**Kick-off: library stock-checking robot**

Libraries spend staff hours walking the shelves to find missing and misplaced books. We will build a two-armed robot that drives along the shelves, photographs the spines for the stock software, and draws or returns single books. It sells from our catalogue to public and university libraries, 100 a year.

Targets:
- Turn on the spot in a 900 mm aisle and pass under a 2.0 m door.
- Drive forward at 0.5 m/s, and travel along a shelf at 0.25 m/s while facing it.
- Grip books with their middle 300 to 1,700 mm above the floor, 150 mm in front of the robot. Photograph spines up to 1,800 mm.
- Payload 1 kg in each hand, at the grip. Books are up to 45 mm thick, and their centre may lie 80 mm beyond the grip.
- Run four hours on a charge at an average of 150 W, then recharge in three hours on our existing dock. The dock has two contacts 60 mm apart, 128 mm above the floor, and gives 15 A.
- Weigh at most 70 kg.
- Work on dry indoor floors up to 4 mm out of flat under the robot, and on 1:12 ramps. It must never drive down a stair.
- The public will be close by, children included, so ISO 13482 applies. It stops when it touches someone, and a standing adult can reach a stop control. Fingers stay out of moving gaps.
- If power fails, no book drops and nothing heavy falls. Staff can then push the robot aside.
- One person can change the battery with hand tools.

We have sheet-metal, welding, machining, printing, paint and assembly shops. Outside suppliers cast, forge, mould, form and extrude, cut gears, heat-treat, and make boards and harnesses.

# The design

**What the aisle and the book demand**

At 70 kg each of four wheels carries 172 N. A 1:12 ramp pulls with 70 × 9.81 × 0.083 = 57 N. A 1 kg book weighs 9.8 N, so the arm's reach decides its torque.

**1. Facing the shelf while moving along it**

Two driven wheels with castors would have to turn the robot side-on for every metre of shelf. Four 127 mm mecanum wheels let it face the books and travel sideways.
- The base measures 390 × 592 mm over its safety edge and turns in a circle of about 625 mm.
- Ramp and a 0.1 g start together need 126 N, or 2.0 N m a wheel. The gearmotors give 4 N m continuously.
- The wheels are rated at 25 kg each, 100 kg in all. Arms held out load the front pair more; its share must be worked out.

Mecanum wheels need all four on the floor. The front axle beam is bolted. The rear one rocks 1° each way, which takes up 264 × tan 1° = 4.6 mm across the track.

**2. Reaching 300 and 1,700 mm**

With a fixed shoulder at 1,000 mm and a level hand, upper arm and forearm together would have to measure about 720 mm. Mine measure 276 + 250 = 526 mm. The longer arm would ask over 22 N m at the shoulder, more than the chosen drive gives continuously. So the torso rides on a lift, with the shoulder from 590 to 1,240 mm between its limit sensors. At the top, a level hand grips a book at 1,700 mm up to 220 mm in front of the base.

The lift uses a 15 mm toothed belt. A 16 mm screw as long as the 898 mm rails would weigh 1.4 kg; the belt weighs 0.15 kg.
- Torso, arms and two books come to about 17 kg (estimate), or 167 N. The drive gives 300 N.
- Both arms held out put about 60 N m on the rails. Over guide blocks 148 mm apart that is 410 N on two blocks, each rated at 11.4 kN.

**3. A moving torso that leaves no room for a finger**

The carriage is inside the column, and two cheeks come out through slots 4 mm wide. Each cheek is milled to 2 mm there and has 1 mm clear on each side. A carriage outside the column would need no slots, but would leave rails and belt open to hands.

**4. Arm torque without a large motor**

| Axis | Needed | Continuous / peak |
|---|---|---|
| Shoulder pitch and roll | 7.0 N m for the book at 712 mm, about 11 for the arm | 19.4 / 31 |
| Elbow | 4.3 for the book at 436 mm, about 3.5 for the forearm | 11.6 / 18.6 |
| Upper arm twist | the same, about 7.8 | 8 / 12 |
| Forearm twist | 1.8, plus about 0.5 | 3 / 6 |
| Wrist pitch | 1.8 at 186 mm, plus about 0.5 | 2.5 / 4.2 |
| Wrist yaw | 1.3 at 136 mm, plus less than 0.5 | 2.5 / 4.2 |

The arm's own weights are estimates, to be weighed. A 4 N m servo alone falls far short at the shoulder, so spur stages of 100:20 and 90:30 multiply it. Each pinion runs between two bearings, so the servo's shaft carries torque only.

A book with its centre 80 mm beyond the grip adds 0.8 N m. Upper arm twist, forearm twist and wrist pitch then exceed their continuous ratings in the worst pose but stay below peak; wrist yaw comes close to its rating. That pose must be brief, so once the book is clear of the shelf, and raised if that shelf is low, the controller turns the hand down and lets the book hang.

**5. One link, used four times**

Upper arm and forearm share plates, shells and bearing blocks. Two 3 mm aluminium plates, 44 mm apart, clamp the servos as part of the frame. This gives 800 equal plates a year, and 400 of each shell.

**6. Holding a book without current**

Each finger gets 2 N m and presses 64 mm from its pivot, so 31 N. A self-locking worm keeps that force. Rocking shoes keep the pads parallel up to 54 mm apart. At a friction of 0.8 the pads resist about 0.95 N m, and an overhanging book asks 0.78. The friction needs testing on glossy covers.

**7. Stopping, and being moved afterwards**

- Two stop buttons and a pressure-sensitive edge round the base feed a safety relay. One button is on the column's cap, about 1.45 m up.
- Wheels and lift have spring brakes. No brake fits beside the arm servos, so an unpowered arm sinks slowly against its shorted windings.
- A switch on the cap opens the wheel brakes or the lift brake, even with the robot off. A dead pack alone would leave them shut, so a reserve battery of 0.6 Ah on the deck feeds the switch too: at 1 A, for 36 minutes.
- Stops are ramped at 0.1 g to keep the tall robot upright. From 0.7 m/s that takes 250 mm, so it must come to rest before contact.
- At a stair the floor sensors call for 0.25 g, which takes 100 mm plus reaction time.

**8. Four hours of energy, placed low**

The 25.6 V, 30 Ah pack holds 768 Wh. With a tenth kept for releasing the brakes, 691 / 150 = 4.6 h. It lies low, where its 8.5 kg helps stability, and mostly in the front half of the base, from which it slides out.

**9. Leads through seven joints**

Leads of 4.5 mm link each arm's servos one after another. They make a loose turn round each twist spindle and enter the knuckles through open 7 mm slots, so they go in with their plugs on. Cable chains of 28 mm radius feed the torso.

**Making 100 a year**

- **Chassis:** laser-cut and folded sheet. Bends have an inner radius equal to the thickness.
- **Column and mast:** 6063 extrusions, so their sections stay constant. Both rail seats are milled in one set-up.
- **Arm frame:** 6061, laser-cut with milled bores, or milled or turned; the twist spindles are turned from C45 steel.
- **Gears:** 16MnCr5, hobbed and case-hardened.
- **Link shells, discs and gear covers:** moulded ABS, 2 mm walls, 1 to 1.5° of draft.
- **Large base covers:** vacuum-formed ABS, open on one side.
- **Fascia, head shell, wrists, palms and fingers:** sintered PA12. Their bosses, pockets and undercuts would need complex moulds at 100 to 400 a year.
- **Bought:** wheels, gearmotors, servos, rails, belt, bearings, batteries, safety parts, computer and sensors.

**Assembly and service**

1. Build the wheel modules on their beams and hang these under the tray.
2. Build the column on the bench with belt, rails and carriage; bolt it to the tray and add the lift motor.
3. Fit drivers, computer, battery, deck, reserve battery and the base covers except the rear hood.
4. Fit the torso's cheeks, shoulder gears and bearings, then cable chains, column covers, rear hood and torso covers.
5. Screw each shoulder knuckle to its shaft, build the rest of the arm on the bench and hang it on the knuckle.
6. Add head, mast and camera disc.
7. Set the encoders' zeros, and test stops and brake release. The leads are connected along the way, before covers close over them.

For a battery change, two slackened screws free the front fascia, and its camera and ultrasonic sensors are unplugged so that it can be set aside. The pack is unplugged, loses two screws and slides out forward.

**Check against the brief**

| Target | Verdict |
|---|---|
| 900 mm aisle | Met, about 625 mm circle, arms down |
| 2.0 m door | Met, 1,802 mm over the lid's screws |
| 0.5 and 0.25 m/s | Met, 0.7 forward with torso down and arms in, and 0.3 sideways |
| Books at 300 to 1,700 mm | Met by geometry; at 300 mm the arms must lean outward so that the elbows clear the base |
| Spines to 1,800 mm | To be tested; the chest camera faces the shelf but rises only to 1,246 mm. The shelf camera, at 1,678 mm, looks to the robot's right, so the top rows need a pass driving forward along the shelf |
| Drawing and returning single books | To be tested; a finger is 7 mm thick at its tip and over twice that behind the pad, so tightly packed books must give way; if they don't, the fingers must become thinner |
| 1 kg at the grip | To be tested; by estimate every axis stays within its continuous rating, but upper arm twist has almost no margin, and shoulder and wrist pitch have under a tenth; if the arm weighs more, they need stronger servos |
| 45 mm books, 80 mm overhang | Thickness met, 54 mm; overhang only briefly, how long depends on the servos' heating; that and the grip to be tested |
| Four hours at 150 W | 4.6 h by capacity; average draw to be tested |
| Three-hour recharge | 30 Ah / 15 A = 2 h before tapering; to be tested |
| Existing dock | Met for contacts 60 mm apart at 128 mm; they end 10.5 mm inside the safety edge, so if the dock doesn't reach that far they must be longer |
| 70 kg | Met as drawn: about 61 kg, by my estimate from all its pieces; touch covers, scanners and gaiters must fit into the other 9 kg |
| 4 mm uneven floor | Met, 4.6 mm, if the 1 mm gap at the rocking axle's rubber stops is held |
| 1:12 ramp | Drive force met; stability to be tested. I estimate tipping at 10° with the torso up and a loaded arm out. Ramp and 0.1 g stop together equal 10.4°, so it takes ramps with torso down and arms in |
| Stairs | To be tested; the quick stop leaves little distance: the sensors see the floor 135 mm ahead of the axle, so 35 mm or 0.05 s remain to react, and if that is too short they must look further out. Its 0.25 g equals a 14° slope, about where I estimate that the robot tips with its torso part way up, and past the 10° for a raised torso and a loaded arm. Unless the torso is down and the arms are in, the controller holds it to 0.3 m/s: even a dead stop then lifts its centre of gravity by at most 0.3² / (2 × 9.81) = 4.6 mm, about half of what tipping takes (estimate) |
| Stop on touch | Missed for arms and torso, which have no touch sensor: pressure-sensitive covers must feed the safety relay, and their weight may call for stronger servos at shoulder, upper arm twist and wrist pitch. Missed for the base too: it has its edge, but takes 250 mm to stop from full speed, and from 0.3 m/s still 0.3² / (2 × 0.981) = 46 mm, where the edge is only 10 mm thick, so safety-rated scanners all round must stop it before contact, and the base must make room for their height; to be tested |
| Reachable stop | Met, about 1.45 m up |
| Fingers | Met at the column, with 4 mm slots; missed at the folding elbow and wrist, which can still pinch. Soft gaiters must fill their folds; their shape, and the bend that they may cost, have to be worked out and tested. The gripper can pinch too, with 31 N, and needs a way to sense a finger |
| Power failure | The worm keeps the grip's force, but the friction is to be tested; the lift's brake, whose torque isn't specified yet, must hold 167 N × 19 mm = 3.2 N m at the pulley; the arms sink slowly, to be tested |
| Pushing aside | Brakes open with the release switch, which the reserve battery feeds if the pack itself fails; the push that four 26:1 gearheads ask has to be measured |
| Battery change | Met: two screws slackened, two taken out, and 8.5 kg slides forward |
| ISO 13482 | To be assessed |

Only sealed bearings and overlapping covers keep dirt out, which limits the robot to dry rooms.

**Touch and pinching: still open in the model**

The model that follows doesn't yet have the touch covers, safety-rated scanners, elbow and wrist gaiters, or finger sensing in the grippers, and each of them holds up release.

design.py (build123d, millimetres) builds the pieces and their assembly, and ends with product, the parts list, where each made piece names the folder of its shop programs. Its other words: bodies: what moves as one, the first standing still; joins: how the copies of a body hold; joints: a tree, each at 0 in the pose drawn; stops: copies that meet at the end of a range; couples: gears, screws, belts and cables; rolls: how it runs on the floor; cables: drawn only; order: each copy with the way it comes from, and how far; show: about six seconds of the product at work; along: threaded on before the wire is fixed; slings: cloth or cord fast to two bodies; yearly: how many are made in a year; spec: the ratings, loads, sizes and flows of such a product; drives: what moves each axis; tools: tool points with their payload. Part 1 of 6:

FILE: design.py
"""Two-armed service robot on a mecanum base with a belt lift, as used to check library shelves.

The robot faces -y and its left arm is at +x. Base covers and column pieces have their origin on the floor under the base's middle.
"""
import contextlib
import functools
import math
from collections import defaultdict, namedtuple

from build123d import *


# ---------------------------------------------------------------- running gear and chassis
WHEEL_D, WHEEL_W, ROLLERS = 127, 50, 12  # 5 inch mecanum wheel
AXLE_Z, AXLE_Y = WHEEL_D / 2, 165
BEAM_X, BEAM_Y, BEAM_TOP, BEAM_LEG_R, BEAM_T = 85, 41, 105, 33, 4  # outer faces of the folded axle beam; its steel and the hanger's
BEAM_CHEEK_X, PIVOT_Z, PIVOT_LOW, PIVOT_D = 70, 91, 78, 8
WHEEL_OUT = 47  # from the beam's leg to the middle of the wheel
HANGER_X, HANGER_Y, ROCKER_PAD_X, ROCKER_PAD_T, ROCKER_SWING = 25, 47.2, 51, 5, 1
SHEET = 3  # steel of tray and braces, and its inner bend radius
TRAY_X, TRAY_Y, TRAY_LOW, TRAY_TOP, TRAY_LIP = 100, 256, 111, 219, 127
TRAY_FLOOR = TRAY_LOW + SHEET
DECK_T = 4
DECK_TOP = TRAY_TOP + DECK_T
FLANGE_D, FLANGE_T, FLANGE_PCD, SPIGOT_D, MOTOR_D = 64, 5, 54, 24, 43  # output flange of all five gearmotors
HEX = 10  # across the flats of the output shaft that the gearmotors are ordered with
AXLE_HEX, HEX_PLAY = 12, 0.06
BATTERY = (186, 266, 82)  # low enough to pass under the base's shoulder
BATTERY_Y, BATTERY_FOOT, BATTERY_EAR_X, BATTERY_PEG_Y = -105, 3, 68, 40
BATTERY_PLUG, BATTERY_PLUG_AT = (24, 22, 30), (55.5, 26)  # on the front face: x, and height over the tray's floor
BAY_Z = 172  # middle height of the side bays
GUARD_T, GUARD_OUT, GUARD_HALF, GUARD_LOW, GUARD_TOP = 1, 60, 71, 95, 134  # a hood over each wheel keeps the leads off its rollers
GUARD_SCREWS, GUARD_SCREW_Z, WALL_BUSH = (-28, 28), 141, (45, 136)  # leads cross the tray's walls between the wheels
DRIVER_PLACES = [(-1, -180), (1, -180), (-1, 190), (1, 190), (1, 20)]  # side and y: four wheels, then the lift
CONTROLLER_PLACE, SAFETY_PLACE, LOGIC_SUPPLY_PLACE = (-1, -50), (-1, 75), (1, -80)
DRIVER, CONTROLLER, CONVERTER, SAFETY_RELAY, SOCKET_DEEP = (64, 48, 20), (96, 64, 20), (84, 64, 20), (84, 64, 20), 3
CONTACTOR, CONTACTOR_X, CONTACTOR_Y, CONTACTOR_STUD = (38, 38, 55), 82, 50, 9
RESERVE, RESERVE_AT = (60, 104, 16), (-93, -137)  # on the deck, low enough to pass under the scanner slot's floor
COMPUTER, COMPUTER_Y, COMPUTER_FOOT = (130, 88, 46), 193, 3
FAN, FAN_T, FAN_PITCH, FAN_BORE, FAN_Y, FAN_Z, FAN_SHEET = 60, 25, 50, 57, 259, 173, 2  # FAN_Y: its inlet
ROUTER, ROUTER_Y = (100, 80, 26), -40
DOCK, DOCK_Y, DOCK_Z, DOCK_PITCH = (90, 14, 28), 248, 128, 60
BUSH_D, WIDE_BUSH_D, TOP_BUSH_D = 18, 25, 13  # holes for cable bushes; a USB plug passes the wide one
EAR, EAR_T = 7, 2  # a boxed unit's screws stand so far outside its case, in ears so thick
POWER_BOARD, POWER_BOARD_Y, BOARD_T, BOARD_POST = (120, 60), 188, 1.6, 6
POWER_SOCKETS = {"right wheels": (-44, 24), "right arm": (-32, 24), "left arm": (-20, 24), "lift": (-8, 24), "left wheels": (4, 24), "logic": (16, 24), "dock": (44, 24),
                 "contactors": (51, -8), "battery": (43.5, -22), "ground": (29, -22), "drive": (-49, -10), "safety": (-40, -25), "switch": (-24, -25),
                 "release": (7, -23.5), "brakes": (7, -15), "reserve": (-52, 8)}

# ---------------------------------------------------------------- base covers; rows are height, half width, front, rear, fullness
COVER_WALL, SEAM, BOND = 3, 0.6, 0.1  # BOND: the glue line under a trimmed rim
BUMPER_LOW, SKIRT_LOW, BAND_LOW, SKIRT_TOP = 46, 58, 158, 200
SKIRT_ROWS = [(SKIRT_LOW, 183, -284, 284, 4.3), (61, 185.5, -286, 286, 4.3), (70, 187, -287.5, 287.5, 4.3), (130, 189, -289.5, 289.5, 4.3), (SKIRT_TOP, 191, -291, 291, 4.3)]
BUMPER_ROW, EDGE_LEAD_Y = (BUMPER_LOW, 185, -286, 286, 4.3), 62
EDGE_T = 10  # the bumper's black rim is a safety edge, so thick that it meets an upright obstacle before any cover of the base does
EDGE_ROW = (BUMPER_LOW, BUMPER_ROW[1] + EDGE_T, BUMPER_ROW[2] - EDGE_T, BUMPER_ROW[3] + EDGE_T, BUMPER_ROW[4])
FLOOR_SENSOR_AT, FLOOR_SENSOR_D, FLOOR_SENSOR_HEAD, FLOOR_LEAD_HOLE = (135, 251), 10, (16, 7), 8  # one under each corner
FASCIA_Y, PANEL_X, BAND_SUNK = -185, 60, 1.5  # the front pieces end here; the middle panel's half width
DIP_X, DIP_LOW_X, DIP_LOW, FACET_LOW = 89, 70, 133, 119  # the band's dip and the bevel under it
NOSE_X, NOSE_TOP_X, NOSE_TOP = 86, 72, 72
WELL = (326, 472, 22)  # opening for the wheels
SHOULDER_TOP = 241
SHOULDER_ROWS = [(SKIRT_TOP + 1, 191, -291, 291, 4.3), (214, 188, -287, 287, 4.1), (228, 181, -279, 279, 3.7), (237, 172, -270, 270, 3.4), (SHOULDER_TOP, 164, -262, 262, 3.2)]
FLOOR_T, SLOT_H, ROOF_T = 2, 20, 3
FLOOR_ROW = (SHOULDER_TOP, 164, -262, 262, 3.2)
ROOF_LOW = SHOULDER_TOP + FLOOR_T + SLOT_H
HOOD_LOW, HOOD_TOP, HOOD_SPLIT = ROOF_LOW + ROOF_T, 346, 85
HOOD_ROWS = [(HOOD_LOW, 156, -250, 252, 3.1), (279, 152, -243, 249, 3.1), (289, 146, -205, 246, 3), (301, 137, -120, 241, 2.9), (316, 123, -18, 235, 2.8), (332, 100, 50, 227, 2.7), (342, 76, 88, 218, 2.7), (HOOD_TOP, 58, 112, 210, 2.8)]
CORE_Y, CORE_OUT, CORE_IN = 104, (240, 268, 80), (210, 238, 65)  # black wall inside the scanner slot
SCANNER_Y, SCANNER_D = -205, 52
SONAR_Z, SONAR_PITCH, SONAR_D, SONAR_CORNER = 181, 26, 16, 47.5  # corner pairs: angle round the outline
CAMERA, BASE_CAMERA_Z = (90, 25, 25), 151
STOP_AT, SWITCH_AT, LEAD_AT = (0, 180), (-37, 180), (-66, HOOD_SPLIT)  # the white lead lies in the hoods' seam
VENT_D, VENT_PITCH, VENT_COUNT, VENT_Z = 7, 9, (7, 6), 170  # behind the fan
REAR_SONAR_D, REAR_SONAR_L, REAR_SONAR_ANGLES = 18, 16, (47.5, 69, 111, 132.5)

# ---------------------------------------------------------------- column and lift
FACE_Y, FACE_X, STRIP_W, STRIP_T, FACE_LOW = 30, 43.5, 48, 0.5, 272
LIFT_SLOT = 4  # between face and side, too narrow for a child's finger
SIDE_OUTLINE = [(FACE_X + LIFT_SLOT, 33), (48.7, 33), (62, 50), (62, 122), (50, 140), (20, 140), (20, 138), (48.9, 138), (60, 121.4), (60, 50.7), (48.4, 35.8), (FACE_X + LIFT_SLOT, 35.8)]
FOOT_T = 10
CORE_X, CORE_FRONT, CORE_BACK, CORE_LOW, CORE_TOP = 44, 79, 138, TRAY_FLOOR + FOOT_T, 1385
GROOVE_X, GROOVE_BACK = 17, 129  # the belt runs in this groove
CELL_Y, CELL_Z, CELL_EXIT = 105.5, 290, (27, 115)  # fixed leads climb inside the core's two cells
PORTS = [(x, y) for x in (-36, 36) for y in (91, 130)]
RAIL_X, RAIL_L, RAIL_Z, RAIL_PITCH, GUIDE_H, GUIDE_SPAN, GUIDE_HOLES = 26.5, 898, 915, 60, 28, 148, 26  # size 15 profile rails
RAIL_W, RAIL_EDGE = 15, 1.5  # each rail is pushed against a milled edge
PULLEY_Y, PULLEY_Z, IDLER_Z, PULLEY_TEETH, BELT_PITCH, BELT_W = 104, 172, 1332, 24, 5, 15  # HTD 5M
PULLEY_OD, BELT_T, BELT_TOOTH = 37.05, 1.8, (3, 2.1)  # BELT_T: the belt's back; a tooth's width and height
KEY, KEY_AT, KEY_SEAT = (20, 4), -6, 2.5  # DIN 6885 A 4 x 4 x 20
CLIP_D, CLIP_T, CLIP_REACH = 8, 1.2, 12  # nylon P-clip: cables, band, and from the cables to the screw
CHAIN, CHAIN_X, CHAIN_R, CHAIN_STRAIGHT, CHAIN_EAR_T = (14, 10), 52.3, 28, 433, 2.5  # a cable chain stands in each side pocket: width and height, and both runs' length
RISER_Y, CHAIN_FIXED, CHAIN_MOVING, CHAIN_SCREWS = 116, 905, -8, (8, 38)  # its ends' heights over floor and shoulder; its screws above each end
LEAD_D = 4.5  # an arm's lead: 2 x 0.75 mm2 of 1.5 each and a twisted pair of 0.9 each, in a jacket of 0.6
CORE_D, THICK_CORE_D, THICK_LEAD_D, CAN_D = 2, 3, 7, 3.5  # single cores of 1 and 2.5 mm2; two of the latter in a jacket; a twisted pair and 2 x 0.25 mm2
LIFT_DOWN, LIFT_UP = 500, 170
CARRIAGE_X, CARRIAGE_T, CARRIAGE_H = 44.5, 8, 210
CARRIAGE_BACK = CORE_FRONT - GUIDE_H
BUFFER_H, STOP_H, LIFT_HOUSING_L, TOP_PLATE_T, MAST_FOOT_T = 10, 20, 26, 6, 5
CAP_TOP = 1424
POD_X, POD_BACK, POD_LOW, TOP_STOP_AT = 48, 204, 1374, (0, 178)  # the cap reaches back to carry a stop button at hand height
RESET_AT, RELEASE_AT = (-32, 178), (32, 178)  # beside it the reset button, and the switch that releases the brakes
MAST, MAST_Y, MAST_TOP = (68, 40), 115, 1733
MAST_LOW = CORE_TOP + TOP_PLATE_T + MAST_FOOT_T
DISC_D, DISC_Y, BOWL_H, RING_H, LID_T = 188, 68, 49, 15, 3
SIDE_CAMERA_Z = 1678

# ---------------------------------------------------------------- torso and head
SHOULDER_X, SHOULDER_Y, SHOULDER_Z = 178, -78, 1080
CHEST_X, CHEST_FRONT, CHEST_BACK, CHEST_LOW, CHEST_TOP, CHEST_SEAM = 72, -82, 105, -82, 78, -41  # from the shoulder axis
CHEST_R_TOP, CHEST_R_LOW, CHEST_WALL, CHEST_CAMERA, CHEST_WINDOW, CHEST_STEP = 52, 78, 2.5, 6, (82, 19), 70
DOME_X = 120
DOME_ROWS = [(CHEST_X + 0.3, 75, -77, 100, 2.9), (88, 72.5, -74.5, 97, 2.8), (102, 65, -67, 89, 2.7), (113, 53, -55, 75, 2.6), (DOME_X, 38, -40, 56, 2.4)]
CHEEK_T, SPACER_L, SPACER_PCD, HOUSING_DOWEL = 4, 12, 96, (6, 24)
BRIDGE, BRIDGE_Y, BRIDGE_Z = (2 * CARRIAGE_X, 56, 8), 13, 48  # from the shoulder axis
HOUSING_X, HOUSING_L, SHAFT_END = CARRIAGE_X + CHEEK_T + SPACER_L, 57, 124
HUB_BOARD = (64, 40)
HUB_SOCKETS = {"supply": (-12, 12), "data": (12, 12), "left arm": (25, 0), "right arm": (-25, 0), "camera": (-12, -14), "head": (12, -14)}
NECK_D, NECK_BORE, NECK_TOP = 44, 28, 1212
HEAD_Y, HEAD_Z, HEAD_WALL = -108, 1262, 2.5  # middle of the visor's rim
FACE_OPENING, FRAME_T, FRAME_ROW = (172, 86, 24), 3, (0, 102.5, -53.7, 53.7, 4)
# rows: forward, half width, lower edge, upper edge, fullness
VISOR_ROWS = [(0, 103, -54, 54, 4), (9, 99, -52, 52, 3.9), (18, 89, -47, 48, 3.7), (24, 75, -41, 42, 3.6), (27, 60, -35, 32, 3.5)]
HEAD_ROWS = [(-88, 52, -34, 26, 2.6), (-79, 82, -60, 48, 2.8), (-58, 100, -76, 62, 3), (-33, 106, -78, 65, 3.1), (-13, 105, -68, 62, 3.5), VISOR_ROWS[0]]
EYE_X, EYE_Z, EYE = 38, -2, (32, 44)
DISPLAY, DISPLAY_AT, DISPLAY_SCREWS = (122, 70, 7), 6, 67

# ---------------------------------------------------------------- arms
UPPER_ARM, FOREARM, WRIST_LINK, HAND = 276, 250, 50, 160
ARM_W, ARM_R, SHELL_WALL, DRAFT = 56, 15, 2, 1.5
DISC_CAP_D, DISC_CAP_OUT, GEAR_COVER_R, GEAR_COVER_OUT, CAP_RIM = 95, 44, 44, 45, 22
SHOULDER_HOOD_R, HOOD_SLIT_R, HOOD_SLIT_W, HOOD_SLIT = 57, 51, 4, (-24, 68)  # the slit's start and sweep
TAIL_R, TAIL_AT, SHELL_START, TWIST_SEAM, DRUM_R, DRUM_W = 21.5, 80, 37.5, 197, 32, 42
PLATE_IN, PLATE_T, PLATE_W, PLATE_HEAD_R, PLATE_END = 22, 3, 34, 33, 184  # link plates
MAGNET_R, MAGNET_D, MAGNET_ANGLES, THIN_MAGNET, THICK_MAGNET = 26, 6, (0, 100, -100), 2, 3
GEAR_COVER_SCREW, SHELL_SCREWS = 75, (95, 160)  # down the link; the shells' screws end inside the link plates, clear of the servos
MODULE, GEAR_CENTRES, BACKLASH = 0.8, 48, 0.1
SHOULDER_TEETH, ELBOW_TEETH = (100, 20), (90, 30)
WHEEL_FACE, PINION_FACE, HUB_HEX, SERVO_HEX = 9, 9.6, 17, 8
PINION_AT, WHEEL_AT, PINION_SPAN = 4.7, 5, 16  # from the servo's face to the teeth, and to the wall that carries the pinion's outer bearing
BRACKET_W, BRACKET_T, BRACKET_FOOT, BRACKET_DOWEL = 32, 4, (19, 39), 23  # from the pinion's axis
KNUCKLE_W, KNUCKLE_NECK, KNUCKLE_R, KNUCKLE_FOOT, KNUCKLE_FOOT_T = 37, 16, 12.5, 41, 8
FOOT_SCREWS, FOOT_DOWEL = [(u, w) for u in (-15, 15) for w in (-7, 7)], (-16, 0)  # every arm flange
TWIST_SERVO_AT, TWIST_SERVO_L, BLOCK_AT, BLOCK_H, BLOCK_W, SIDE_SCREW = 97, 60, 163, 20, 38, 11
SPINDLE_FLAT, TWIST_EXIT = 12.5, (-12, -15.5)  # the lead leaves its turn round the spindle past a flat of the flange
Servo = namedtuple("Servo", "w length depth nose")  # nose: from the output's axis to the near end
BIG_SERVO, SMALL_SERVO, GRIP_SERVO = Servo(44, 61, 44, 14), Servo(36, 53, 40, 18), Servo(28.5, 46.5, 34, 11.25)
BIG_SERVO_SCREWS, SMALL_SERVO_SCREWS, GRIP_SERVO_SCREWS = (14, 34), (18, 27), (18, 29)  # along the case from the output
BUS_PLUG, FACE_SOCKET = (12, 6, 8), 25  # width, height and depth of a socket for the arm's lead; from a small servo's output to the socket in each face
BIG_SOCKETS, TWIST_SOCKETS, CHANNEL_W, BIG_CHANNEL, TWIST_CHANNEL = (14, 22), (-41, -33), 14, 18, 16  # a link's plugs lie lengthwise, in channels with these floors
HORN_D, HORN_T, HORN_PCD = 20, 3, 14
PRINT_PLAY = 0.4  # a servo seats on one wall of its sintered pocket and clears the other by this
FORK_IN, FORK_T, WRIST_DISC_D, WRIST_R, WRIST_W = SMALL_SERVO.depth / 2 + HORN_T, 4, 44, 25, 42
LEVER_IN = GRIP_SERVO.depth / 2 + HORN_T
HAND_W, PALM_X, PALM_END, FINGER_AT, FINGER_SWING, PAD_T = 54, 25.5, 82, 72, 25, 2
FINGER_TEETH, FINGER_MODULE, FINGER_BACKLASH, STUB = 12, 1.5, 0.25, 0.8  # stub teeth
FINGER_X = FINGER_TEETH * FINGER_MODULE / 2
TIP_PAD, GRIP_PAD = (30, 17), (48, 52)
SHOE_T, SHOE_HUB, SHOE_PIN, SHOE_PIN_OVER = 2.5, (6, 24), (3, 50), 3.5  # each pad rocks on a shoe, whose pin lies so far behind it

# arm angles from hanging: pitch back, roll out, twist in, elbow, forearm twist, wrist pitch, wrist yaw in
Pose = namedtuple("Pose", "pitch roll twist elbow turn bend yaw")
POSE = {1: Pose(17, 12, 14, 65, 52, -44, 38), -1: Pose(14, 13, 17, 60, 66, -50, 29)}
LIMITS = Pose((-170, 60), (-10, 110), (-90, 90), (0, 135), (-90, 90), (-80, 80), (-60, 60))

# ================================================================ features that many pieces share
CUT, KEEP = Mode.SUBTRACT, Mode.INTERSECT
STANDING = (Align.CENTER, Align.CENTER, Align.MIN)
UP, DOWN, RIGHT, LEFT, BACK, FRONT = (0, 0, 1), (0, 0, -1), (1, 0, 0), (-1, 0, 0), (0, 1, 0), (0, -1, 0)
SIDES = (1, -1)
PITCH = {2.5: 0.45, 3: 0.5, 4: 0.7, 5: 0.8, 6: 1, 8: 1.25}
CLEAR = {2.5: 2.9, 3: 3.4, 4: 4.5, 5: 5.5, 6: 6.6, 8: 9}
LEAD_IN, CENTRE_HOLE = 0.5, 4
PRESS, SLIP = 0.02, 0.01  # a bearing has one ring pressed, in an N7 seat or on a k5 journal; the other slides, in H7 or on g6
CLINCH_HOLE = 6.4  # for a self-clinching nut M5

# Holes of one size: kind is plain, ream or tap; a blind one ends in the drill's point.
Holes = namedtuple("Holes", "kind d depth along spots blind sink seat pitch", defaults=(False, 0, None, 0))


def clear(m, depth, along, spots, sunk=False, seat=None):
    """Clearance holes for a metric screw, countersunk for ISO 10642 or counterbored to seat = (diameter, depth)."""
    return Holes("plain", CLEAR[m], depth, along, spots, False, round(2.24 * m, 2) if sunk else 0, seat)


def plain(d, depth, along, spots, seat=None):
    return Holes("plain", d, depth, along, spots, False, 0, seat)


def tapped(m, depth, along, spots, blind=False, fine=None):
    return Holes("tap", m, depth, along, spots, blind, pitch=fine or PITCH[m])


def reamed(d, depth, along, spots, blind=False):
    return Holes("ream", d, depth, along, spots, blind)


def at_z(spots, z):
    return [(x, y, z) for x, y in spots]


def grid(dx, dy, x=0, y=0):
    return [(x + i * dx / 2, y + j * dy / 2) for i in SIDES for j in SIDES]


def polar(r, angle):
    return r * math.cos(math.radians(angle)), r * math.sin(math.radians(angle))


def circle_of(pcd, count, start=45):
    return [polar(pcd / 2, start + k * 360 / count) for k in range(count)]


def frame(at, z=UP, x=None):
    return Location(Plane(at, x_dir=x, z_dir=z))


def tap_drill(holes):
    """Diameter and full depth of the hole that is drilled for a thread."""
    return round(holes.d - holes.pitch, 2), holes.depth + 3 * holes.pitch * holes.blind


def drill(*groups):
    for holes in groups:
        with Locations(*[frame(spot, holes.along) for spot in holes.spots]):
            Cylinder(holes.d / 2, holes.depth, align=STANDING, mode=CUT)
            if holes.sink:
                Cone(holes.sink / 2, holes.d / 2, (holes.sink - holes.d) / 2, align=STANDING, mode=CUT)
            if holes.seat:
                Cylinder(holes.seat[0] / 2, holes.seat[1], align=STANDING, mode=CUT)
            if holes.blind:
                d, depth = tap_drill(holes) if holes.kind == "tap" else (holes.d, holes.depth)
                if holes.kind == "tap":
                    Cylinder(d / 2, depth, align=STANDING, mode=CUT)
                with Locations((0, 0, depth)):
                    Cone(d / 2, 0, 0.3 * d, align=STANDING, mode=CUT)


def block(xs, ys, zs, mode=Mode.ADD, r=0):
    """A box between two values on each axis, its upright edges rounded to r."""
    (x0, x1), (y0, y1), (z0, z1) = sorted(xs), sorted(ys), sorted(zs)
    with BuildSketch(Plane.XY.offset(z0)) as plan:
        with Locations(((x0 + x1) / 2, (y0 + y1) / 2)):
            RectangleRounded(x1 - x0, y1 - y0, r) if r else Rectangle(x1 - x0, y1 - y0)
    extrude(plan.sketch, amount=z1 - z0, mode=mode)


def both(half, middle=0):
    return middle - half, middle + half


def rod(d, length, spots, along=UP, mode=Mode.ADD):
    with Locations(*[frame(spot, along) for spot in spots]):
        Cylinder(d / 2, length, align=STANDING, mode=mode)


def prism(corners, plane, ends, mode=Mode.ADD, r=0):
    """A polygon in a plane, drawn out between two distances from it."""
    with BuildSketch(plane.offset(min(ends))) as outline:
        Polygon(*corners, align=None)
        if r:
            fillet(outline.vertices(), r)
    extrude(outline.sketch, amount=abs(ends[1] - ends[0]), dir=plane.z_dir, mode=mode)


def mirrored(half):
    """A polygon that is symmetric about x = 0, from its corners at +x."""
    return [*half, *[(-x, y) for x, y in half[::-1]]]


def hexagon(flats, z0, z1, mode=Mode.ADD):
    prism(circle_of(flats / math.cos(math.pi / 6), 6, 0), Plane.XY, (z0, z1), mode)


def contour(steps, inside=False):
    """(diameter, z) along a turned face from its steps (diameter, from, to), with a lead-in on every outer corner."""
    way, points = (1 if inside else -1) * 2 * LEAD_IN, []
    for k, (d, z0, z1) in enumerate(steps):
        lead = [not 0 <= n < len(steps) or (steps[n][0] - d) / way >= 1.5 for n in (k - 1, k + 1)]
        points += [(d + way, z0), (d, z0 + LEAD_IN)] if lead[0] else [(d, z0)]
        points += [(d, z1 - LEAD_IN), (d + way, z1)] if lead[1] else [(d, z1)]
    return points


Turned = namedtuple("Turned", "outside inside", defaults=((),))


def turn(shape):
    outer = contour(shape.outside)
    inner = contour(shape.inside, True) if shape.inside else [(0, outer[0][1]), (0, outer[-1][1])]
    spin([(d / 2, z) for d, z in outer + inner[::-1]])


def spin(corners, mode=Mode.ADD):
    with BuildSketch(Plane.XZ) as half:
        Polygon(*corners, align=None)
    revolve(half.sketch, Axis.Z, mode=mode)


def folded(outer, t):
    """Section of a sheet that is bent square to an inner radius of t; the metal lies to the left of the line outer."""
    line = [Vector(p) for p in outer]
    left = [Vector(-(b - a).Y, (b - a).X).normalized() * t for a, b in zip(line, line[1:])]
    inner = [p + a + b for p, a, b in zip(line, [Vector(), *left], [*left, Vector()])]
    with BuildSketch() as section:
        Polygon(*[(p.X, p.Y) for p in line + inner[::-1]], align=None)
        for k in range(1, len(line) - 1):
            turns_left = left[k - 1].cross(left[k]).Z > 0
            for corner, outside in ((line[k], turns_left), (inner[k], not turns_left)):
                fillet(section.vertices().sort_by_distance(corner)[0], 2 * t if outside else t)
    return section.sketch


def tooth_edges(count, module=MODULE, backlash=BACKLASH, height=1):
    """Involute spur teeth of 20 degrees, the first on +x, as four edges each: flank, tip, flank and root."""
    pitch = count * module / 2
    base = pitch * math.cos(math.radians(20))

    def involute(r):
        angle = math.acos(min(base / r, 1))
        return math.tan(angle) - angle

    def flank(r, side, k):
        half = (math.pi * module - backlash) / (4 * pitch) + involute(pitch) - involute(r)
        return polar(r, k * 360 / count + side * math.degrees(half))

    low, tip, root, edges = pitch - (height - 0.05) * module, pitch + height * module, pitch - (height + 0.25) * module, []
    for k in range(count):
        edges += [Edge.make_three_point_arc(flank(low, -1, k), flank(pitch, -1, k), flank(tip, -1, k)),
                  Edge.make_line(flank(tip, -1, k), flank(tip, 1, k)),
                  Edge.make_three_point_arc(flank(tip, 1, k), flank(pitch, 1, k), flank(low, 1, k)),
                  Edge.make_three_point_arc(flank(low, 1, k), polar(root, (k + 0.5) * 360 / count), flank(low, -1, k + 1))]
    return edges


def on_row(row, angle):
    """The point of a row's rounded oblong at an angle; fullness 2 is an ellipse, 6 nearly square."""
    z, half, y0, y1, n = row
    c, s = polar(1, angle)
    r = (abs(c) ** n + abs(s) ** n) ** (-1 / n)
    return Vector(half * r * c, (y0 + y1) / 2 + (y1 - y0) / 2 * r * s, z)


def loop(points):
    return Wire([Edge.make_spline(points, periodic=True, parameters=list(range(len(points) + 1)))])


def row_face(row):
    return Face(loop([on_row(row, angle) for angle in range(0, 360, 9)]))


def even(rows, count=14):
    """Rows at even steps, on curves that pass through the given ones and never overshoot them."""
    steps = [math.hypot(b[0] - a[0], b[1] - a[1]) for a, b in zip(rows, rows[1:])]
    rates = [[(v - u) / h for u, v in zip(a, b)] for a, b, h in zip(rows, rows[1:], steps)]
    slopes = [rates[0], *([2 * p * q / (p + q) if p * q > 0 else 0 for p, q in zip(a, b)] for a, b in zip(rates, rates[1:])), rates[-1]]
    out = []
    for i in range(count):
        s, k = i * sum(steps) / (count - 1), 0
        while k < len(steps) - 1 and s > steps[k]:
            s, k = s - steps[k], k + 1
        t, h = s / steps[k], steps[k]
        out.append([(1 + 2 * t) * (1 - t) ** 2 * a + t * (1 - t) ** 2 * h * p + t * t * (3 - 2 * t) * b + t * t * (t - 1) * h * q for a, b, p, q in zip(rows[k], rows[k + 1], slopes[k], slopes[k + 1])])
    return out


@functools.cache
def lofted(rows, wall, rim, past):
    rings = [[on_row(row, angle) for angle in range(0, 360, 9)] for row in even(rows)]
    last, moved = len(rings) - 1, []
    for k, ring in enumerate(rings):
        moved.append([])
        for i, point in enumerate(ring):
            rise = rings[min(k + 1, last)][i] - rings[max(k - 1, 0)][i]
            out = (ring[(i + 1) % len(ring)] - ring[i - 1]).cross(rise).normalized()
            point = point - out * wall
            if k in (0, last):  # the ends stay flat: the rim runs on, the closed end sinks by the wall
                inward = 1 if k == 0 else -1
                level = ring[i].Z + inward * (-past if (k == 0) == (rim == "first") else wall)
                point += rise * ((level - point.Z) / rise.Z)
            moved[-1].append(point)
    closed = last if rim == "first" else 0
    return Solid.make_loft([loop(ring) for k, ring in enumerate(moved) if k in (0, last) or all((moved[closed][0].Z - p.Z) * (1 if closed else -1) > 0.2 for p in ring)])


def hull(rows, wall=0, rim="first", past=0):
    """A smooth cup along z through rows, or the room inside its wall, which runs past the open rim."""
    return lofted(tuple(rows), wall, rim, past)


def cup(rows, wall, rim="first", sunk=0):
    add(hull(rows, sunk, rim))
    add(hull(rows, sunk + wall, rim, 1), mode=CUT)


# ================================================================ chassis and running gear
FLANGE_SPOTS = circle_of(FLANGE_PCD, 4)
BEAM_SCREWS, HANGER_SCREWS = grid(110, 36), grid(28, 30)
FOOT_BOLTS, POSTS = grid(144, 50, y=83), grid(160, 492)
DECK_SCREWS = [(side * 116, y) for side in SIDES for y in (-200, -20, 190)]
BATTERY_SCREWS, BATTERY_PEGS = [(x, -BATTERY[1] / 2 - EAR) for x in both(BATTERY_EAR_X)], [(x, BATTERY_PEG_Y) for x in both(BATTERY_EAR_X)]


def ears(size):
    return [(side * (size[0] / 2 + EAR), 0) for side in SIDES]


def bay(side, y):
    """The place of a unit on the outside of a tray wall."""
    return frame((side * TRAY_X, y, BAY_Z), (side, 0, 0), (0, side, 0))


BAY_UNITS = [*[(place, DRIVER) for place in DRIVER_PLACES], (CONTROLLER_PLACE, CONTROLLER), (SAFETY_PLACE, SAFETY_RELAY), (LOGIC_SUPPLY_PLACE, CONVERTER)]
TRAY_HOLES = {
    "beam": clear(4, SHEET, DOWN, [(x, y - AXLE_Y, TRAY_FLOOR) for x, y in BEAM_SCREWS]),
    "hanger": clear(4, SHEET, DOWN, [(x, y + AXLE_Y, TRAY_FLOOR) for x, y in HANGER_SCREWS]),
    "foot": clear(8, SHEET, UP, at_z(FOOT_BOLTS, TRAY_LOW)),
    "posts": clear(5, SHEET, DOWN, at_z(POSTS, TRAY_FLOOR)),
    "cables": plain(BUSH_D, SHEET, DOWN, [(0, 37, TRAY_FLOOR)]),
    "battery": plain(CLINCH_HOLE, SHEET, UP, [(x, y + BATTERY_Y, TRAY_LOW) for x, y in BATTERY_SCREWS]),
    "pegs": reamed(6, SHEET, DOWN, at_z(BATTERY_PEGS, TRAY_FLOOR)),
    "units": tapped(3, SHEET, DOWN, [(x, y, TRAY_FLOOR) for size, y in ((COMPUTER, COMPUTER_Y), (ROUTER, ROUTER_Y), (DOCK, DOCK_Y)) for x, _ in ears(size)]),
    "deck": plain(CLINCH_HOLE, SHEET, UP, at_z(DECK_SCREWS, TRAY_TOP - SHEET)),
    **{f"guards {side}": tapped(3, SHEET, (-side, 0, 0), [(side * TRAY_X, y + e, GUARD_SCREW_Z) for y in both(AXLE_Y) for e in GUARD_SCREWS]) for side in SIDES},
    **{name: tapped(3, SHEET, (-side, 0, 0), [(side * TRAY_X, y + e, BAY_Z) for (s, y), size in BAY_UNITS if s == side for e, _ in ears(size)]) for name, side in (("left bay", 1), ("right bay", -1))},
}
TRAY_WINDOWS = [(1, PULLEY_Y, PULLEY_Z, FLANGE_D + 4), *[(side, *WALL_BUSH, BUSH_D) for side in SIDES]]  # side, y, z, diameter


def make_chassis_tray():
    half = [(TRAY_X, TRAY_LOW), (TRAY_X, TRAY_TOP - SHEET), (TRAY_LIP, TRAY_TOP - SHEET)]
    with BuildPart() as tray:
        extrude(Plane.XZ * folded([(-x, z) for x, z in half[::-1]] + half, SHEET), amount=TRAY_Y, both=True)
        for side, y, z, d in TRAY_WINDOWS:
            rod(d, SHEET, [(side * TRAY_X, y, z)], (-side, 0, 0), CUT)
        drill(*TRAY_HOLES.values())
    return tray.part


GUARD_HOLES = clear(3, GUARD_T, LEFT, [(GUARD_T, y, GUARD_SCREW_Z) for y in GUARD_SCREWS])


def make_wheel_guard():
    """x runs outward from the tray's wall, and y = 0 lies over the axle."""
    hood = [(GUARD_HALF, GUARD_LOW), (GUARD_HALF, GUARD_TOP), (-GUARD_HALF, GUARD_TOP), (-GUARD_HALF, GUARD_LOW)]
    with BuildPart() as guard:
        extrude(Plane.YZ.offset(2 * GUARD_T) * folded(hood, GUARD_T), amount=GUARD_OUT - 2 * GUARD_T, dir=RIGHT)
        fillet(guard.edges().filter_by(Axis.Y).group_by(Axis.Z)[0], 6)
        extrude(Plane.XZ * folded([(0, GUARD_SCREW_Z + 5), (0, GUARD_TOP - GUARD_T), (10, GUARD_TOP - GUARD_T)], GUARD_T), amount=GUARD_SCREWS[1] + 10, both=True)
        drill(GUARD_HOLES)
    return guard.part


BEAM_HOLES = {
    **{f"flange {side}": tapped(4, BEAM_T, (-side, 0, 0), [(side * BEAM_X, y, AXLE_Z + z) for y, z in FLANGE_SPOTS]) for side in SIDES},
    **{f"pivot {side}": reamed(6, BEAM_T, (0, -side, 0), [(0, side * BEAM_Y, PIVOT_Z)]) for side in SIDES},
    "top": tapped(4, BEAM_T, DOWN, at_z(BEAM_SCREWS, BEAM_TOP)),
}


def make_axle_beam():
    legs = [(BEAM_X, AXLE_Z - BEAM_LEG_R), (BEAM_X, BEAM_TOP), (-BEAM_X, BEAM_TOP), (-BEAM_X, AXLE_Z - BEAM_LEG_R)]
    cheeks = [(BEAM_Y, PIVOT_LOW), (BEAM_Y, BEAM_TOP), (-BEAM_Y, BEAM_TOP), (-BEAM_Y, PIVOT_LOW)]
    with BuildPart() as beam:
        extrude(Plane.XZ * folded(legs, BEAM_T), amount=BEAM_LEG_R, both=True)
        fillet(beam.edges().filter_by(Axis.X).group_by(Axis.Z)[0], 12)
        extrude(Plane.YZ * folded(cheeks, BEAM_T), amount=BEAM_CHEEK_X, both=True)
        rod(MOTOR_D + 1, 2 * BEAM_X, [(-BEAM_X, 0, AXLE_Z)], RIGHT, CUT)
        drill(*BEAM_HOLES.values())
    return beam.part


BEAM_SPACER_HOLES = clear(4, TRAY_LOW - BEAM_TOP, UP, at_z(BEAM_SCREWS, 0))


def make_beam_spacer():
    with BuildPart() as spacer:
        block(both(66), both(29), (0, TRAY_LOW - BEAM_TOP), r=6)
        block(both(42), both(16), (0, TRAY_LOW - BEAM_TOP), CUT, 6)
        drill(BEAM_SPACER_HOLES)
    return spacer.part


HANGER_HOLES = [tapped(4, BEAM_T, DOWN, at_z(HANGER_SCREWS, TRAY_LOW)), *[reamed(12, BEAM_T, (0, -side, 0), [(0, side * HANGER_Y, PIVOT_Z)]) for side in SIDES]]


def make_rocker_hanger():
    with BuildPart() as hanger:
        extrude(Plane.YZ * folded([(HANGER_Y, PIVOT_LOW), (HANGER_Y, TRAY_LOW), (-HANGER_Y, TRAY_LOW), (-HANGER_Y, PIVOT_LOW)], BEAM_T), amount=HANGER_X, both=True)
        drill(*HANGER_HOLES)
    return hanger.part


def make_rocker_pad():
    with BuildPart() as pad:
        block(both(7), both(25), (-ROCKER_PAD_T, 0), r=2)
    return pad.part


# Wheel module: z runs outward from the beam's leg. Two 6002 bearings are pressed onto the axle, and slide in the housing's H7 seats.
# The land between the seats is shorter than the spacer by WHEEL_FLOAT, so the force of the wheel's screw stays off the balls.
WHEEL_SEAT, WHEEL_SPACER, WHEEL_FLOAT = 32 + SLIP, (33, 41), 0.2
WHEEL_LAND = (WHEEL_SPACER[0] + WHEEL_FLOAT, WHEEL_SPACER[1])
WHEEL_HOUSING = Turned([(FLANGE_D, FLANGE_T, 11), (42, 11, 50)], [(WHEEL_SEAT, FLANGE_T, WHEEL_LAND[0]), (28, *WHEEL_LAND), (WHEEL_SEAT, WHEEL_LAND[1], 50)])
WHEEL_HOUSING_HOLES = clear(4, 6, DOWN, at_z(FLANGE_SPOTS, 11))
WHEEL_AXLE = Turned([(20, 9, 24), (15 + PRESS / 2, 24, 50), (13.8, 50, 63.5)])
WHEEL_AXLE_HOLES = [Holes("plain", HEX, 15, UP, [(0, 0, 9)], True), tapped(5, 14, DOWN, [(0, 0, 63.5)], True)]
SOCKET_L = 12


def make_wheel_housing():
    with BuildPart() as housing:
        turn(WHEEL_HOUSING)
        drill(WHEEL_HOUSING_HOLES)
    return housing.part


def flats(across, z0, z1):
    """Mills a hexagon on a turned end."""
    with BuildSketch(Plane.XY.offset(z0)) as waste:
        Circle(across)
        RegularPolygon(across / 2, 6, major_radius=False, mode=CUT)
    extrude(waste.sketch, amount=z1 - z0, mode=CUT)


def make_wheel_axle():
    with BuildPart() as axle:
        turn(WHEEL_AXLE)
        flats(AXLE_HEX - HEX_PLAY, *WHEEL_AXLE.outside[-1][1:])
        drill(*WHEEL_AXLE_HOLES)
        hexagon(HEX, 9, 9 + SOCKET_L, CUT)
    return axle.part


FLOOR_SCREWS = [*grid(284, 180), (-50, -242), (50, -242)]
HOOD_POSTS, FAN_BRACKET_SCREWS = [(-36, 149), (36, 149)], [(-20, 235), (20, 235)]
BRACE_Y, BRACE_W, BRACE_H, BRACE_X = 108, 50, 38, 80
BRACE_FEET = [(68, BRACE_Y + y) for y in both(15)]
POWER_BOARD_SCREWS = grid(POWER_BOARD[0] - 8, POWER_BOARD[1] - 8)
SCANNER = (56, 56, 16)
DECK_HOLES = {
    "tray": clear(5, DECK_T, DOWN, at_z(DECK_SCREWS, DECK_TOP)),
    "cables": plain(BUSH_D, DECK_T, DOWN, at_z([(76, 200), *[(side * 138, y) for side in SIDES for y in (-50, 45, 170)], (138, -112), (-138, -14), (-138, 72), (-138, 112)], DECK_TOP)),
    "plugs": plain(WIDE_BUSH_D, DECK_T, DOWN, [(-78, 160, DECK_TOP)]),
    "posts": tapped(4, DECK_T, DOWN, at_z(FLOOR_SCREWS + HOOD_POSTS + FAN_BRACKET_SCREWS, DECK_TOP)),
    "contactors": tapped(3, DECK_T, DOWN, [(x, CONTACTOR_Y + y, DECK_TOP) for x in both(CONTACTOR_X) for y, _ in ears(CONTACTOR)]),
    "scanner": tapped(3, DECK_T, DOWN, [(x, SCANNER_Y, DECK_TOP) for x, _ in ears(SCANNER)]),
    "reserve": tapped(3, DECK_T, DOWN, [(RESERVE_AT[0] + x, RESERVE_AT[1], DECK_TOP) for x, _ in ears(RESERVE)]),
    "brace": tapped(4, DECK_T, DOWN, [(side * x, y, DECK_TOP) for side in SIDES for x, y in BRACE_FEET]),
    "board": tapped(3, DECK_T, DOWN, [(x, y + POWER_BOARD_Y, DECK_TOP) for x, y in POWER_BOARD_SCREWS]),
}


def make_deck():
    with BuildPart() as deck:
        block(both(152), (-259, 245), (TRAY_TOP, DECK_TOP), r=70)
        block(both(CARRIAGE_X + 2), (FACE_Y - 1, CORE_BACK + 2), (TRAY_TOP, DECK_TOP), CUT, 2)
        block(both(80), (-130, 0), (TRAY_TOP, DECK_TOP), CUT, 20)
        drill(*DECK_HOLES.values())
    return deck.part


BRACE_HOLES = {"deck": clear(4, SHEET, DOWN, [(x - CORE_X, y - BRACE_Y, SHEET) for x, y in BRACE_FEET]), "core": clear(5, SHEET, LEFT, [(SHEET, y, 26) for y in both(7)])}


def make_column_brace():
    with BuildPart() as brace:
        extrude(Plane.XZ * folded([(0, BRACE_H), (0, 0), (BRACE_X - CORE_X, 0)], SHEET), amount=BRACE_W / 2, both=True)
        drill(*BRACE_HOLES.values())
    return brace.part


FAN_SPOTS = grid(FAN_PITCH, FAN_PITCH)
FAN_BRACKET_HOLES = {"deck": clear(4, FAN_SHEET, DOWN, at_z(FAN_BRACKET_SCREWS, DECK_TOP + FAN_SHEET)), "fan": plain(5.2, FAN_SHEET, BACK, [(x, FAN_Y - FAN_SHEET, FAN_Z + z) for x, z in FAN_SPOTS])}


def make_fan_bracket():
    top, half = DECK_TOP + FAN_SHEET, FAN / 2 + 2
    with BuildPart() as bracket:
        extrude(Plane.YZ * folded([(FAN_Y, FAN_Z - half), (FAN_Y, top), (FAN_BRACKET_SCREWS[0][1] - 8, top)], FAN_SHEET), amount=half, both=True)
        rod(FAN_BORE, FAN_SHEET, [(0, FAN_Y, FAN_Z)], FRONT, CUT)
        drill(*FAN_BRACKET_HOLES.values())
    return bracket.part


def board(size, spots):
    with BuildPart() as card:
        block(both(size[0] / 2), both(size[1] / 2), (0, BOARD_T))
        drill(plain(3.2, BOARD_T, UP, at_z(spots, 0)))
    return card.part


def make_power_board():
    return board(POWER_BOARD, POWER_BOARD_SCREWS)


# ================================================================ base covers
LIP_TOP = SKIRT_LOW + COVER_WALL
SKIRT_SCREWS = [(side * 172, y) for side in SIDES for y in (-110, 0, 110)]
NOSE_SCREWS = [(-40, -274), (40, -274)]
STRAP_Y, STRAP_SCREWS = -277, [(PANEL_X - 8, 108), (PANEL_X + 14, 108), (PANEL_X + 22, 140)]  # two straps of the band tie panel and corners to it
FLOOR_SENSORS, BUMPER_MIDDLE = grid(2 * FLOOR_SENSOR_AT[0], 2 * FLOOR_SENSOR_AT[1]), (BUMPER_LOW + SKIRT_LOW) / 2
BUMPER_HOLES = {"posts": clear(5, 12, UP, at_z(POSTS, BUMPER_LOW)), "skirt": plain(2.7, 12, DOWN, at_z(SKIRT_SCREWS, SKIRT_LOW)), "sensors": plain(FLOOR_SENSOR_D, 12, UP, at_z(FLOOR_SENSORS, BUMPER_LOW)),
                "edge": plain(5, BUMPER_ROW[1] - WELL[0] / 2, RIGHT, [(-BUMPER_ROW[1], EDGE_LEAD_Y, BUMPER_MIDDLE)])}


def wheel_well(z0, z1):
    block(both(WELL[0] / 2), both(WELL[1] / 2), (z0, z1), CUT, WELL[2])


def make_bumper():
    with BuildPart() as bumper:
        extrude(row_face(BUMPER_ROW), amount=SKIRT_LOW - BUMPER_LOW, dir=UP)
        wheel_well(BUMPER_LOW, SKIRT_LOW)
        drill(*BUMPER_HOLES.values())
    return bumper.part


def sonar_place(angle, sunk):
    """On the wall at the sonars' height, z pointing out and x level."""
    row = (SONAR_Z, 190.5 - sunk, -290.5 + sunk, 290.5 - sunk, 4.3)
    level = (on_row(row, angle + 1) - on_row(row, angle - 1)).normalized()
    return frame(on_row(row, angle), level.cross(Vector(UP)), level)


REAR_SONARS = [sonar_place(angle, -0.3) for angle in REAR_SONAR_ANGLES]
VENTS = [((i - (VENT_COUNT[0] - 1) / 2) * VENT_PITCH, VENT_Z + (j - (VENT_COUNT[1] - 1) / 2) * VENT_PITCH) for i in range(VENT_COUNT[0]) for j in range(VENT_COUNT[1])]
SKIRT_HOLES = {"bumper": plain(4, COVER_WALL, DOWN, at_z(SKIRT_SCREWS, LIP_TOP)), "posts": clear(5, COVER_WALL, DOWN, at_z([p for p in POSTS if p[1] > 0], LIP_TOP)),
               "floor sensors": plain(FLOOR_LEAD_HOLE, COVER_WALL, DOWN, at_z([p for p in FLOOR_SENSORS if p[1] > 0], LIP_TOP)),
               "dock": plain(22, 12, FRONT, [(x, 293, DOCK_Z) for x in both(DOCK_PITCH / 2)]), "vents": plain(VENT_D, 8, FRONT, [(x, 293, z) for x, z in VENTS]),
               **{f"sonar {k}": plain(REAR_SONAR_D, 6, tuple(-Plane(place).z_dir), [tuple(place.position)]) for k, place in enumerate(REAR_SONARS)}}


def skirt_form(past=0):
    with BuildPart() as form:
        add(hull(SKIRT_ROWS, 0, "last", past))
        fillet(form.edges().group_by(Axis.Z)[0], 4.5)
    return form.part


def skirt_wall():
    add(skirt_form())
    add(hull(SKIRT_ROWS, COVER_WALL, "last", 1), mode=CUT)


def make_skirt():
    with BuildPart() as skirt:
        skirt_wall()
        block(both(200), (-300, FASCIA_Y + SEAM / 2), (0, 300), CUT)
        wheel_well(BUMPER_LOW, LIP_TOP + 1)
        drill(*SKIRT_HOLES.values())
    return skirt.part


def strap_bosses(spots, length):
    rod(9, length, [(x, STRAP_Y, z) for x, z in spots], FRONT)
    drill(plain(2.7, 7.5, FRONT, [(x, STRAP_Y, z) for x, z in spots]))


def make_left_corner():
    inner, post = PANEL_X + SEAM, max(p for p in POSTS if p[1] < 0)
    edge = [(inner, NOSE_TOP), (NOSE_TOP_X, NOSE_TOP), (NOSE_X + 1, SKIRT_LOW - 1), (200, SKIRT_LOW - 1), (200, BAND_LOW), (DIP_X, BAND_LOW), (DIP_LOW_X, DIP_LOW), (inner, DIP_LOW)]
    with BuildPart() as corner:
        skirt_wall()
        prism([(PANEL_X, FACET_LOW - 3), (DIP_LOW_X + 7, FACET_LOW - 3), (DIP_X + 10, BAND_LOW), (PANEL_X, BAND_LOW)], Plane.XZ, (281, 285.5))  # behind the bevel
        prism(edge, Plane.XZ, (-FASCIA_Y + SEAM / 2, 300), KEEP)
        with BuildPart(mode=CUT):  # the panel's bevel runs on, up the side of the dip
            for y, low, out in ((289.5, FACET_LOW, 9), (283, DIP_LOW, 0)):
                with BuildSketch(Plane.XZ.offset(y)):
                    Polygon((PANEL_X - 1, low), (DIP_LOW_X + out / 3, low), (DIP_X + out + 0.8, BAND_LOW + 1), (PANEL_X - 1, BAND_LOW + 1), align=None)
            loft(ruled=True)
        strap_bosses(STRAP_SCREWS[1:], 8.5)
        block((70, 100), (-265, -230), (SKIRT_LOW, LIP_TOP))  # tab under the post; its slot slides off the slackened screw
        wheel_well(BUMPER_LOW, LIP_TOP + 1)
        drill(clear(5, COVER_WALL, DOWN, at_z([post], LIP_TOP)))
        block(both(CLEAR[5] / 2, post[0]), (post[1], -230), (SKIRT_LOW, LIP_TOP), CUT)
        block(both(FLOOR_LEAD_HOLE / 2, FLOOR_SENSOR_AT[0]), (-FLOOR_SENSOR_AT[1] - FLOOR_LEAD_HOLE / 2, -225), (SKIRT_LOW, LIP_TOP + 1), CUT, 3)  # slides off the floor sensor's leads
    return corner.part


def make_right_corner():
    return mirror(make_left_corner(), about=Plane.YZ)


NOSE_HOLES = plain(4, NOSE_TOP - SKIRT_LOW, UP, at_z(NOSE_SCREWS, SKIRT_LOW), seat=(7.4, 4))


def make_bumper_nose():
    with BuildPart() as nose:
        add(hull(SKIRT_ROWS, 0, "last"))
        prism(mirrored([(NOSE_X - SEAM + 1, SKIRT_LOW - 1), (NOSE_TOP_X - SEAM, NOSE_TOP)]), Plane.XZ, (266, 300), KEEP)
        for x in ((-66, -48), (-32, 32), (48, 66)):
            block(x, (-283, -269), (SKIRT_LOW, NOSE_TOP - 3), CUT, 3)
        drill(NOSE_HOLES)
    return nose.part


def make_front_panel():
    with BuildPart() as panel:
        cup(SKIRT_ROWS, COVER_WALL, "last")
        block(both(PANEL_X), (-300, -260), (NOSE_TOP, DIP_LOW), KEEP)
        block(both(PANEL_X - 2), (-287, -281), (FACET_LOW - 3, DIP_LOW - 1))
        for x, y in NOSE_SCREWS:
            block(both(5, x), (-285.5, y + 5), (NOSE_TOP, NOSE_TOP + 16))
        prism([(-289.5, FACET_LOW), (-283, DIP_LOW), (-283, DIP_LOW + 1), (-300, DIP_LOW + 1), (-300, FACET_LOW)], Plane.YZ, both(PANEL_X + 1), CUT)
        drill(plain(2.7, 13, UP, at_z(NOSE_SCREWS, NOSE_TOP)))
        strap_bosses(mirrored(STRAP_SCREWS[:1]), 10)
    return panel.part


SONARS = [sonar_place(angle, BAND_SUNK) for angle in (-90, -SONAR_CORNER, SONAR_CORNER - 180)]
STRAP_HOLES = plain(4, COVER_WALL, FRONT, [(x, STRAP_Y + COVER_WALL, z) for x, z in mirrored(STRAP_SCREWS)])
SONAR_DEEP = 12
BASE_CAMERA = frame((0, -289.5, BASE_CAMERA_Z), FRONT, RIGHT)
CAMERA_SCREWS = clear(3, 3, UP, [(x, 0, -CAMERA[2] - 3) for x in both(22.5)])  # two M3, 45 apart, as on a RealSense D435


def camera_bridge(gap):
    """Carries a depth camera by its back; z points out of the lens, and the bridge's legs end gap behind it."""
    with BuildPart() as bridge:
        block(both(28), both(CAMERA[1] / 2 + 3), (-CAMERA[2] - 3, -gap))
        block(both(29), both(CAMERA[1] / 2 + 0.4), (-CAMERA[2], 5), CUT)
        drill(CAMERA_SCREWS)
    return bridge.part


def oblong_window(place, size, depth):
    with BuildSketch(Plane(place)) as window:
        SlotOverall(*size)
    extrude(window.sketch, amount=depth, both=True, mode=CUT)

def make_sensor_band():
    edge = mirrored([(DIP_LOW_X - SEAM, DIP_LOW + SEAM), (DIP_X - SEAM, BAND_LOW + SEAM), (200, BAND_LOW + SEAM), (200, SKIRT_TOP + 1)])
    with BuildPart() as band:
        cup(SKIRT_ROWS, COVER_WALL, "last", BAND_SUNK)
        prism(edge, Plane.XZ, (-FASCIA_Y + SEAM / 2, 300), KEEP)
        add(BASE_CAMERA * camera_bridge(2.5))
        for side in SIDES:
            xs = (side * (PANEL_X - 13), side * (PANEL_X + 28))
            block(xs, (STRAP_Y, STRAP_Y + COVER_WALL), (STRAP_SCREWS[0][1] - 6, BAND_LOW + 10))
            block(xs, (-285.8, STRAP_Y), (BAND_LOW + 6, BAND_LOW + 10))
        drill(STRAP_HOLES)
        oblong_window(BASE_CAMERA, (CAMERA[0] + 0.8, CAMERA[1] + 0.6), 7)
        for place in SONARS:
            with Locations(place):
                rod(7, SONAR_DEEP - 1.5, [(0, 0, -SONAR_DEEP)])
                drill(plain(1.7, 9, UP, [(0, 0, -SONAR_DEEP)]), plain(SONAR_D + 0.6, 14, DOWN, [(x, 0, 2) for x in both(SONAR_PITCH / 2)]))
    return band.part


SHOULDER_HOLES = clear(4, COVER_WALL, DOWN, at_z(FLOOR_SCREWS, SHOULDER_TOP))


def shoulder_opening():
    with BuildSketch() as outline:
        with Locations((0, -3)):
            RectangleRounded(256, 468, 70)
    return outline.sketch


def make_base_shoulder():
    with BuildPart() as shoulder:
        cup(SHOULDER_ROWS, COVER_WALL)
        extrude(shoulder_opening(), amount=SHOULDER_TOP + 1, mode=CUT)
        drill(SHOULDER_HOLES)
    return shoulder.part


def core_outline(size, z0, z1, mode=Mode.ADD):
    block(both(size[0] / 2), both(size[1] / 2, CORE_Y), (z0, z1), mode, size[2])


ROOF_SCREWS = [(side * 112.5, y) for side in SIDES for y in (100, 150)]
FLOOR_HOLES = {"posts": clear(4, FLOOR_T, DOWN, at_z(FLOOR_SCREWS, SHOULDER_TOP + FLOOR_T)), "core": plain(4, FLOOR_T, UP, at_z(ROOF_SCREWS, SHOULDER_TOP)),
               "scanner": plain(SCANNER_D + 3, FLOOR_T, UP, [(0, SCANNER_Y, SHOULDER_TOP)])}
ROOF_HOLES = plain(4, ROOF_T, DOWN, at_z(ROOF_SCREWS, HOOD_LOW))


def make_slot_floor():
    with BuildPart() as floor:
        extrude(row_face(FLOOR_ROW), amount=FLOOR_T, dir=UP)
        core_outline(CORE_IN, SHOULDER_TOP, ROOF_LOW, CUT)
        drill(*FLOOR_HOLES.values())
    return floor.part


SLOT_CORE_HOLES = plain(2.7, SLOT_H, DOWN, at_z(ROOF_SCREWS, ROOF_LOW))


def make_slot_core():
    with BuildPart() as core:
        core_outline(CORE_OUT, ROOF_LOW - SLOT_H, ROOF_LOW)
        core_outline(CORE_IN, ROOF_LOW - SLOT_H, ROOF_LOW, CUT)
        drill(SLOT_CORE_HOLES)
    return core.part


def make_slot_roof():
    with BuildPart() as roof:
        extrude(row_face(HOOD_ROWS[0]), amount=ROOF_T, dir=DOWN)
        core_outline(CORE_IN, ROOF_LOW, HOOD_LOW, CUT)
        block(both(65), (CORE_Y, 300), (ROOF_LOW, HOOD_LOW), CUT)  # open at the rear, to come off the column
        drill(ROOF_HOLES)
    return roof.part


HOOD_HOLES = {"posts": clear(4, COVER_WALL, DOWN, at_z(HOOD_POSTS, HOOD_TOP)), "stop": plain(22.3, COVER_WALL, DOWN, at_z([STOP_AT], HOOD_TOP)),
              "switch": plain(16.2, COVER_WALL, DOWN, at_z([SWITCH_AT], HOOD_TOP))}


LEAD_GAP, LEAD_GAP_AT = 11, (LEAD_AT[0] + 2, LEAD_AT[1], 0)  # half of it in each hood


def column_gap():
    with BuildSketch() as outline:
        Polygon(*mirrored([(50, 28.5), (63.5, 48), (63.5, 123), (51.5, 141.5)]), align=None)
        fillet(outline.vertices(), 6)
    return outline.sketch


def hood(ys):
    cup(HOOD_ROWS, COVER_WALL)
    block(both(200), ys, (HOOD_LOW + BOND, 400), KEEP)
    extrude(column_gap(), amount=400, dir=UP, mode=CUT)
    rod(LEAD_GAP, 400, [LEAD_GAP_AT], mode=CUT)


def make_front_hood():
    with BuildPart() as front:
        hood((-300, HOOD_SPLIT - SEAM / 2))
    return front.part


def make_rear_hood():
    with BuildPart() as rear:
        hood((HOOD_SPLIT + SEAM / 2, 300))
        drill(*HOOD_HOLES.values())
    return rear.part


# ================================================================ column and lift
FOOT_HOLES = {"tray": tapped(8, FOOT_T, UP, at_z(FOOT_BOLTS, TRAY_FLOOR)), "core": clear(6, FOOT_T, UP, at_z(PORTS, TRAY_FLOOR), sunk=True)}


def make_column_foot():
    with BuildPart() as foot:
        block(both(86), (49, 143), (TRAY_FLOOR, CORE_LOW), r=8)
        drill(*FOOT_HOLES.values())
    return foot.part


RAIL_SCREWS = [RAIL_PITCH * k for k in range(-7, 8)]
STOP_Z = {-1: SHOULDER_Z - LIFT_DOWN - CARRIAGE_H / 2 - BUFFER_H - STOP_H / 2, 1: SHOULDER_Z + LIFT_UP + CARRIAGE_H / 2 + BUFFER_H + STOP_H / 2}
RAIL_SEAT, FACE_SCREW_X, BUFFER_X, LIFT_SPIGOT = RAIL_X + RAIL_W / 2, 12, 18, 32
SIDE_MIDDLE, SIDE_L = (FACE_LOW + CORE_TOP) / 2, CORE_TOP - FACE_LOW
SIDE_SCREW_X, SIDE_SCREWS = 26, (-450, -150, 150, 450)
FIXED_CLIPS, CHAIN_EAR_Y = (400, 620, 840), RISER_Y - CHAIN[1]
CELL_HOLES = {side: plain(BUSH_D, 5, (-side, 0, 0), [(side * CORE_X, CELL_Y, CELL_Z)]) for side in SIDES}
CORE_HOLES = [
    *[tapped(4, 5, (-side, 0, 0), [(side * CORE_X, RISER_Y - CLIP_REACH, z) for z in FIXED_CLIPS]) for side in SIDES], *CELL_HOLES.values(),
    *[tapped(3, 5, (-side, 0, 0), [(side * CORE_X, CHAIN_EAR_Y, CHAIN_FIXED + z) for z in CHAIN_SCREWS]) for side in SIDES],
    tapped(4, 6, BACK, [(side * RAIL_X, CORE_FRONT, RAIL_Z + z) for side in SIDES for z in RAIL_SCREWS]),
    tapped(5, 6, BACK, [(side * RAIL_X, CORE_FRONT, z) for side in SIDES for z in STOP_Z.values()]),
    tapped(3, 4, FRONT, [(side * SIDE_SCREW_X, CORE_BACK, SIDE_MIDDLE + z) for side in SIDES for z in SIDE_SCREWS]),
    *[tapped(4, 11, (-side, 0, 0), [(side * CORE_X, PULLEY_Y + y, PULLEY_Z + z) for y, z in FLANGE_SPOTS], True) for side in SIDES],
    *[tapped(5, 5, (-side, 0, 0), [(side * CORE_X, BRACE_Y + y, DECK_TOP + z) for _, y, z in BRACE_HOLES["core"].spots]) for side in SIDES],
    tapped(6, 18, UP, at_z(PORTS, CORE_LOW), True), tapped(6, 18, DOWN, at_z(PORTS, CORE_TOP), True),
]
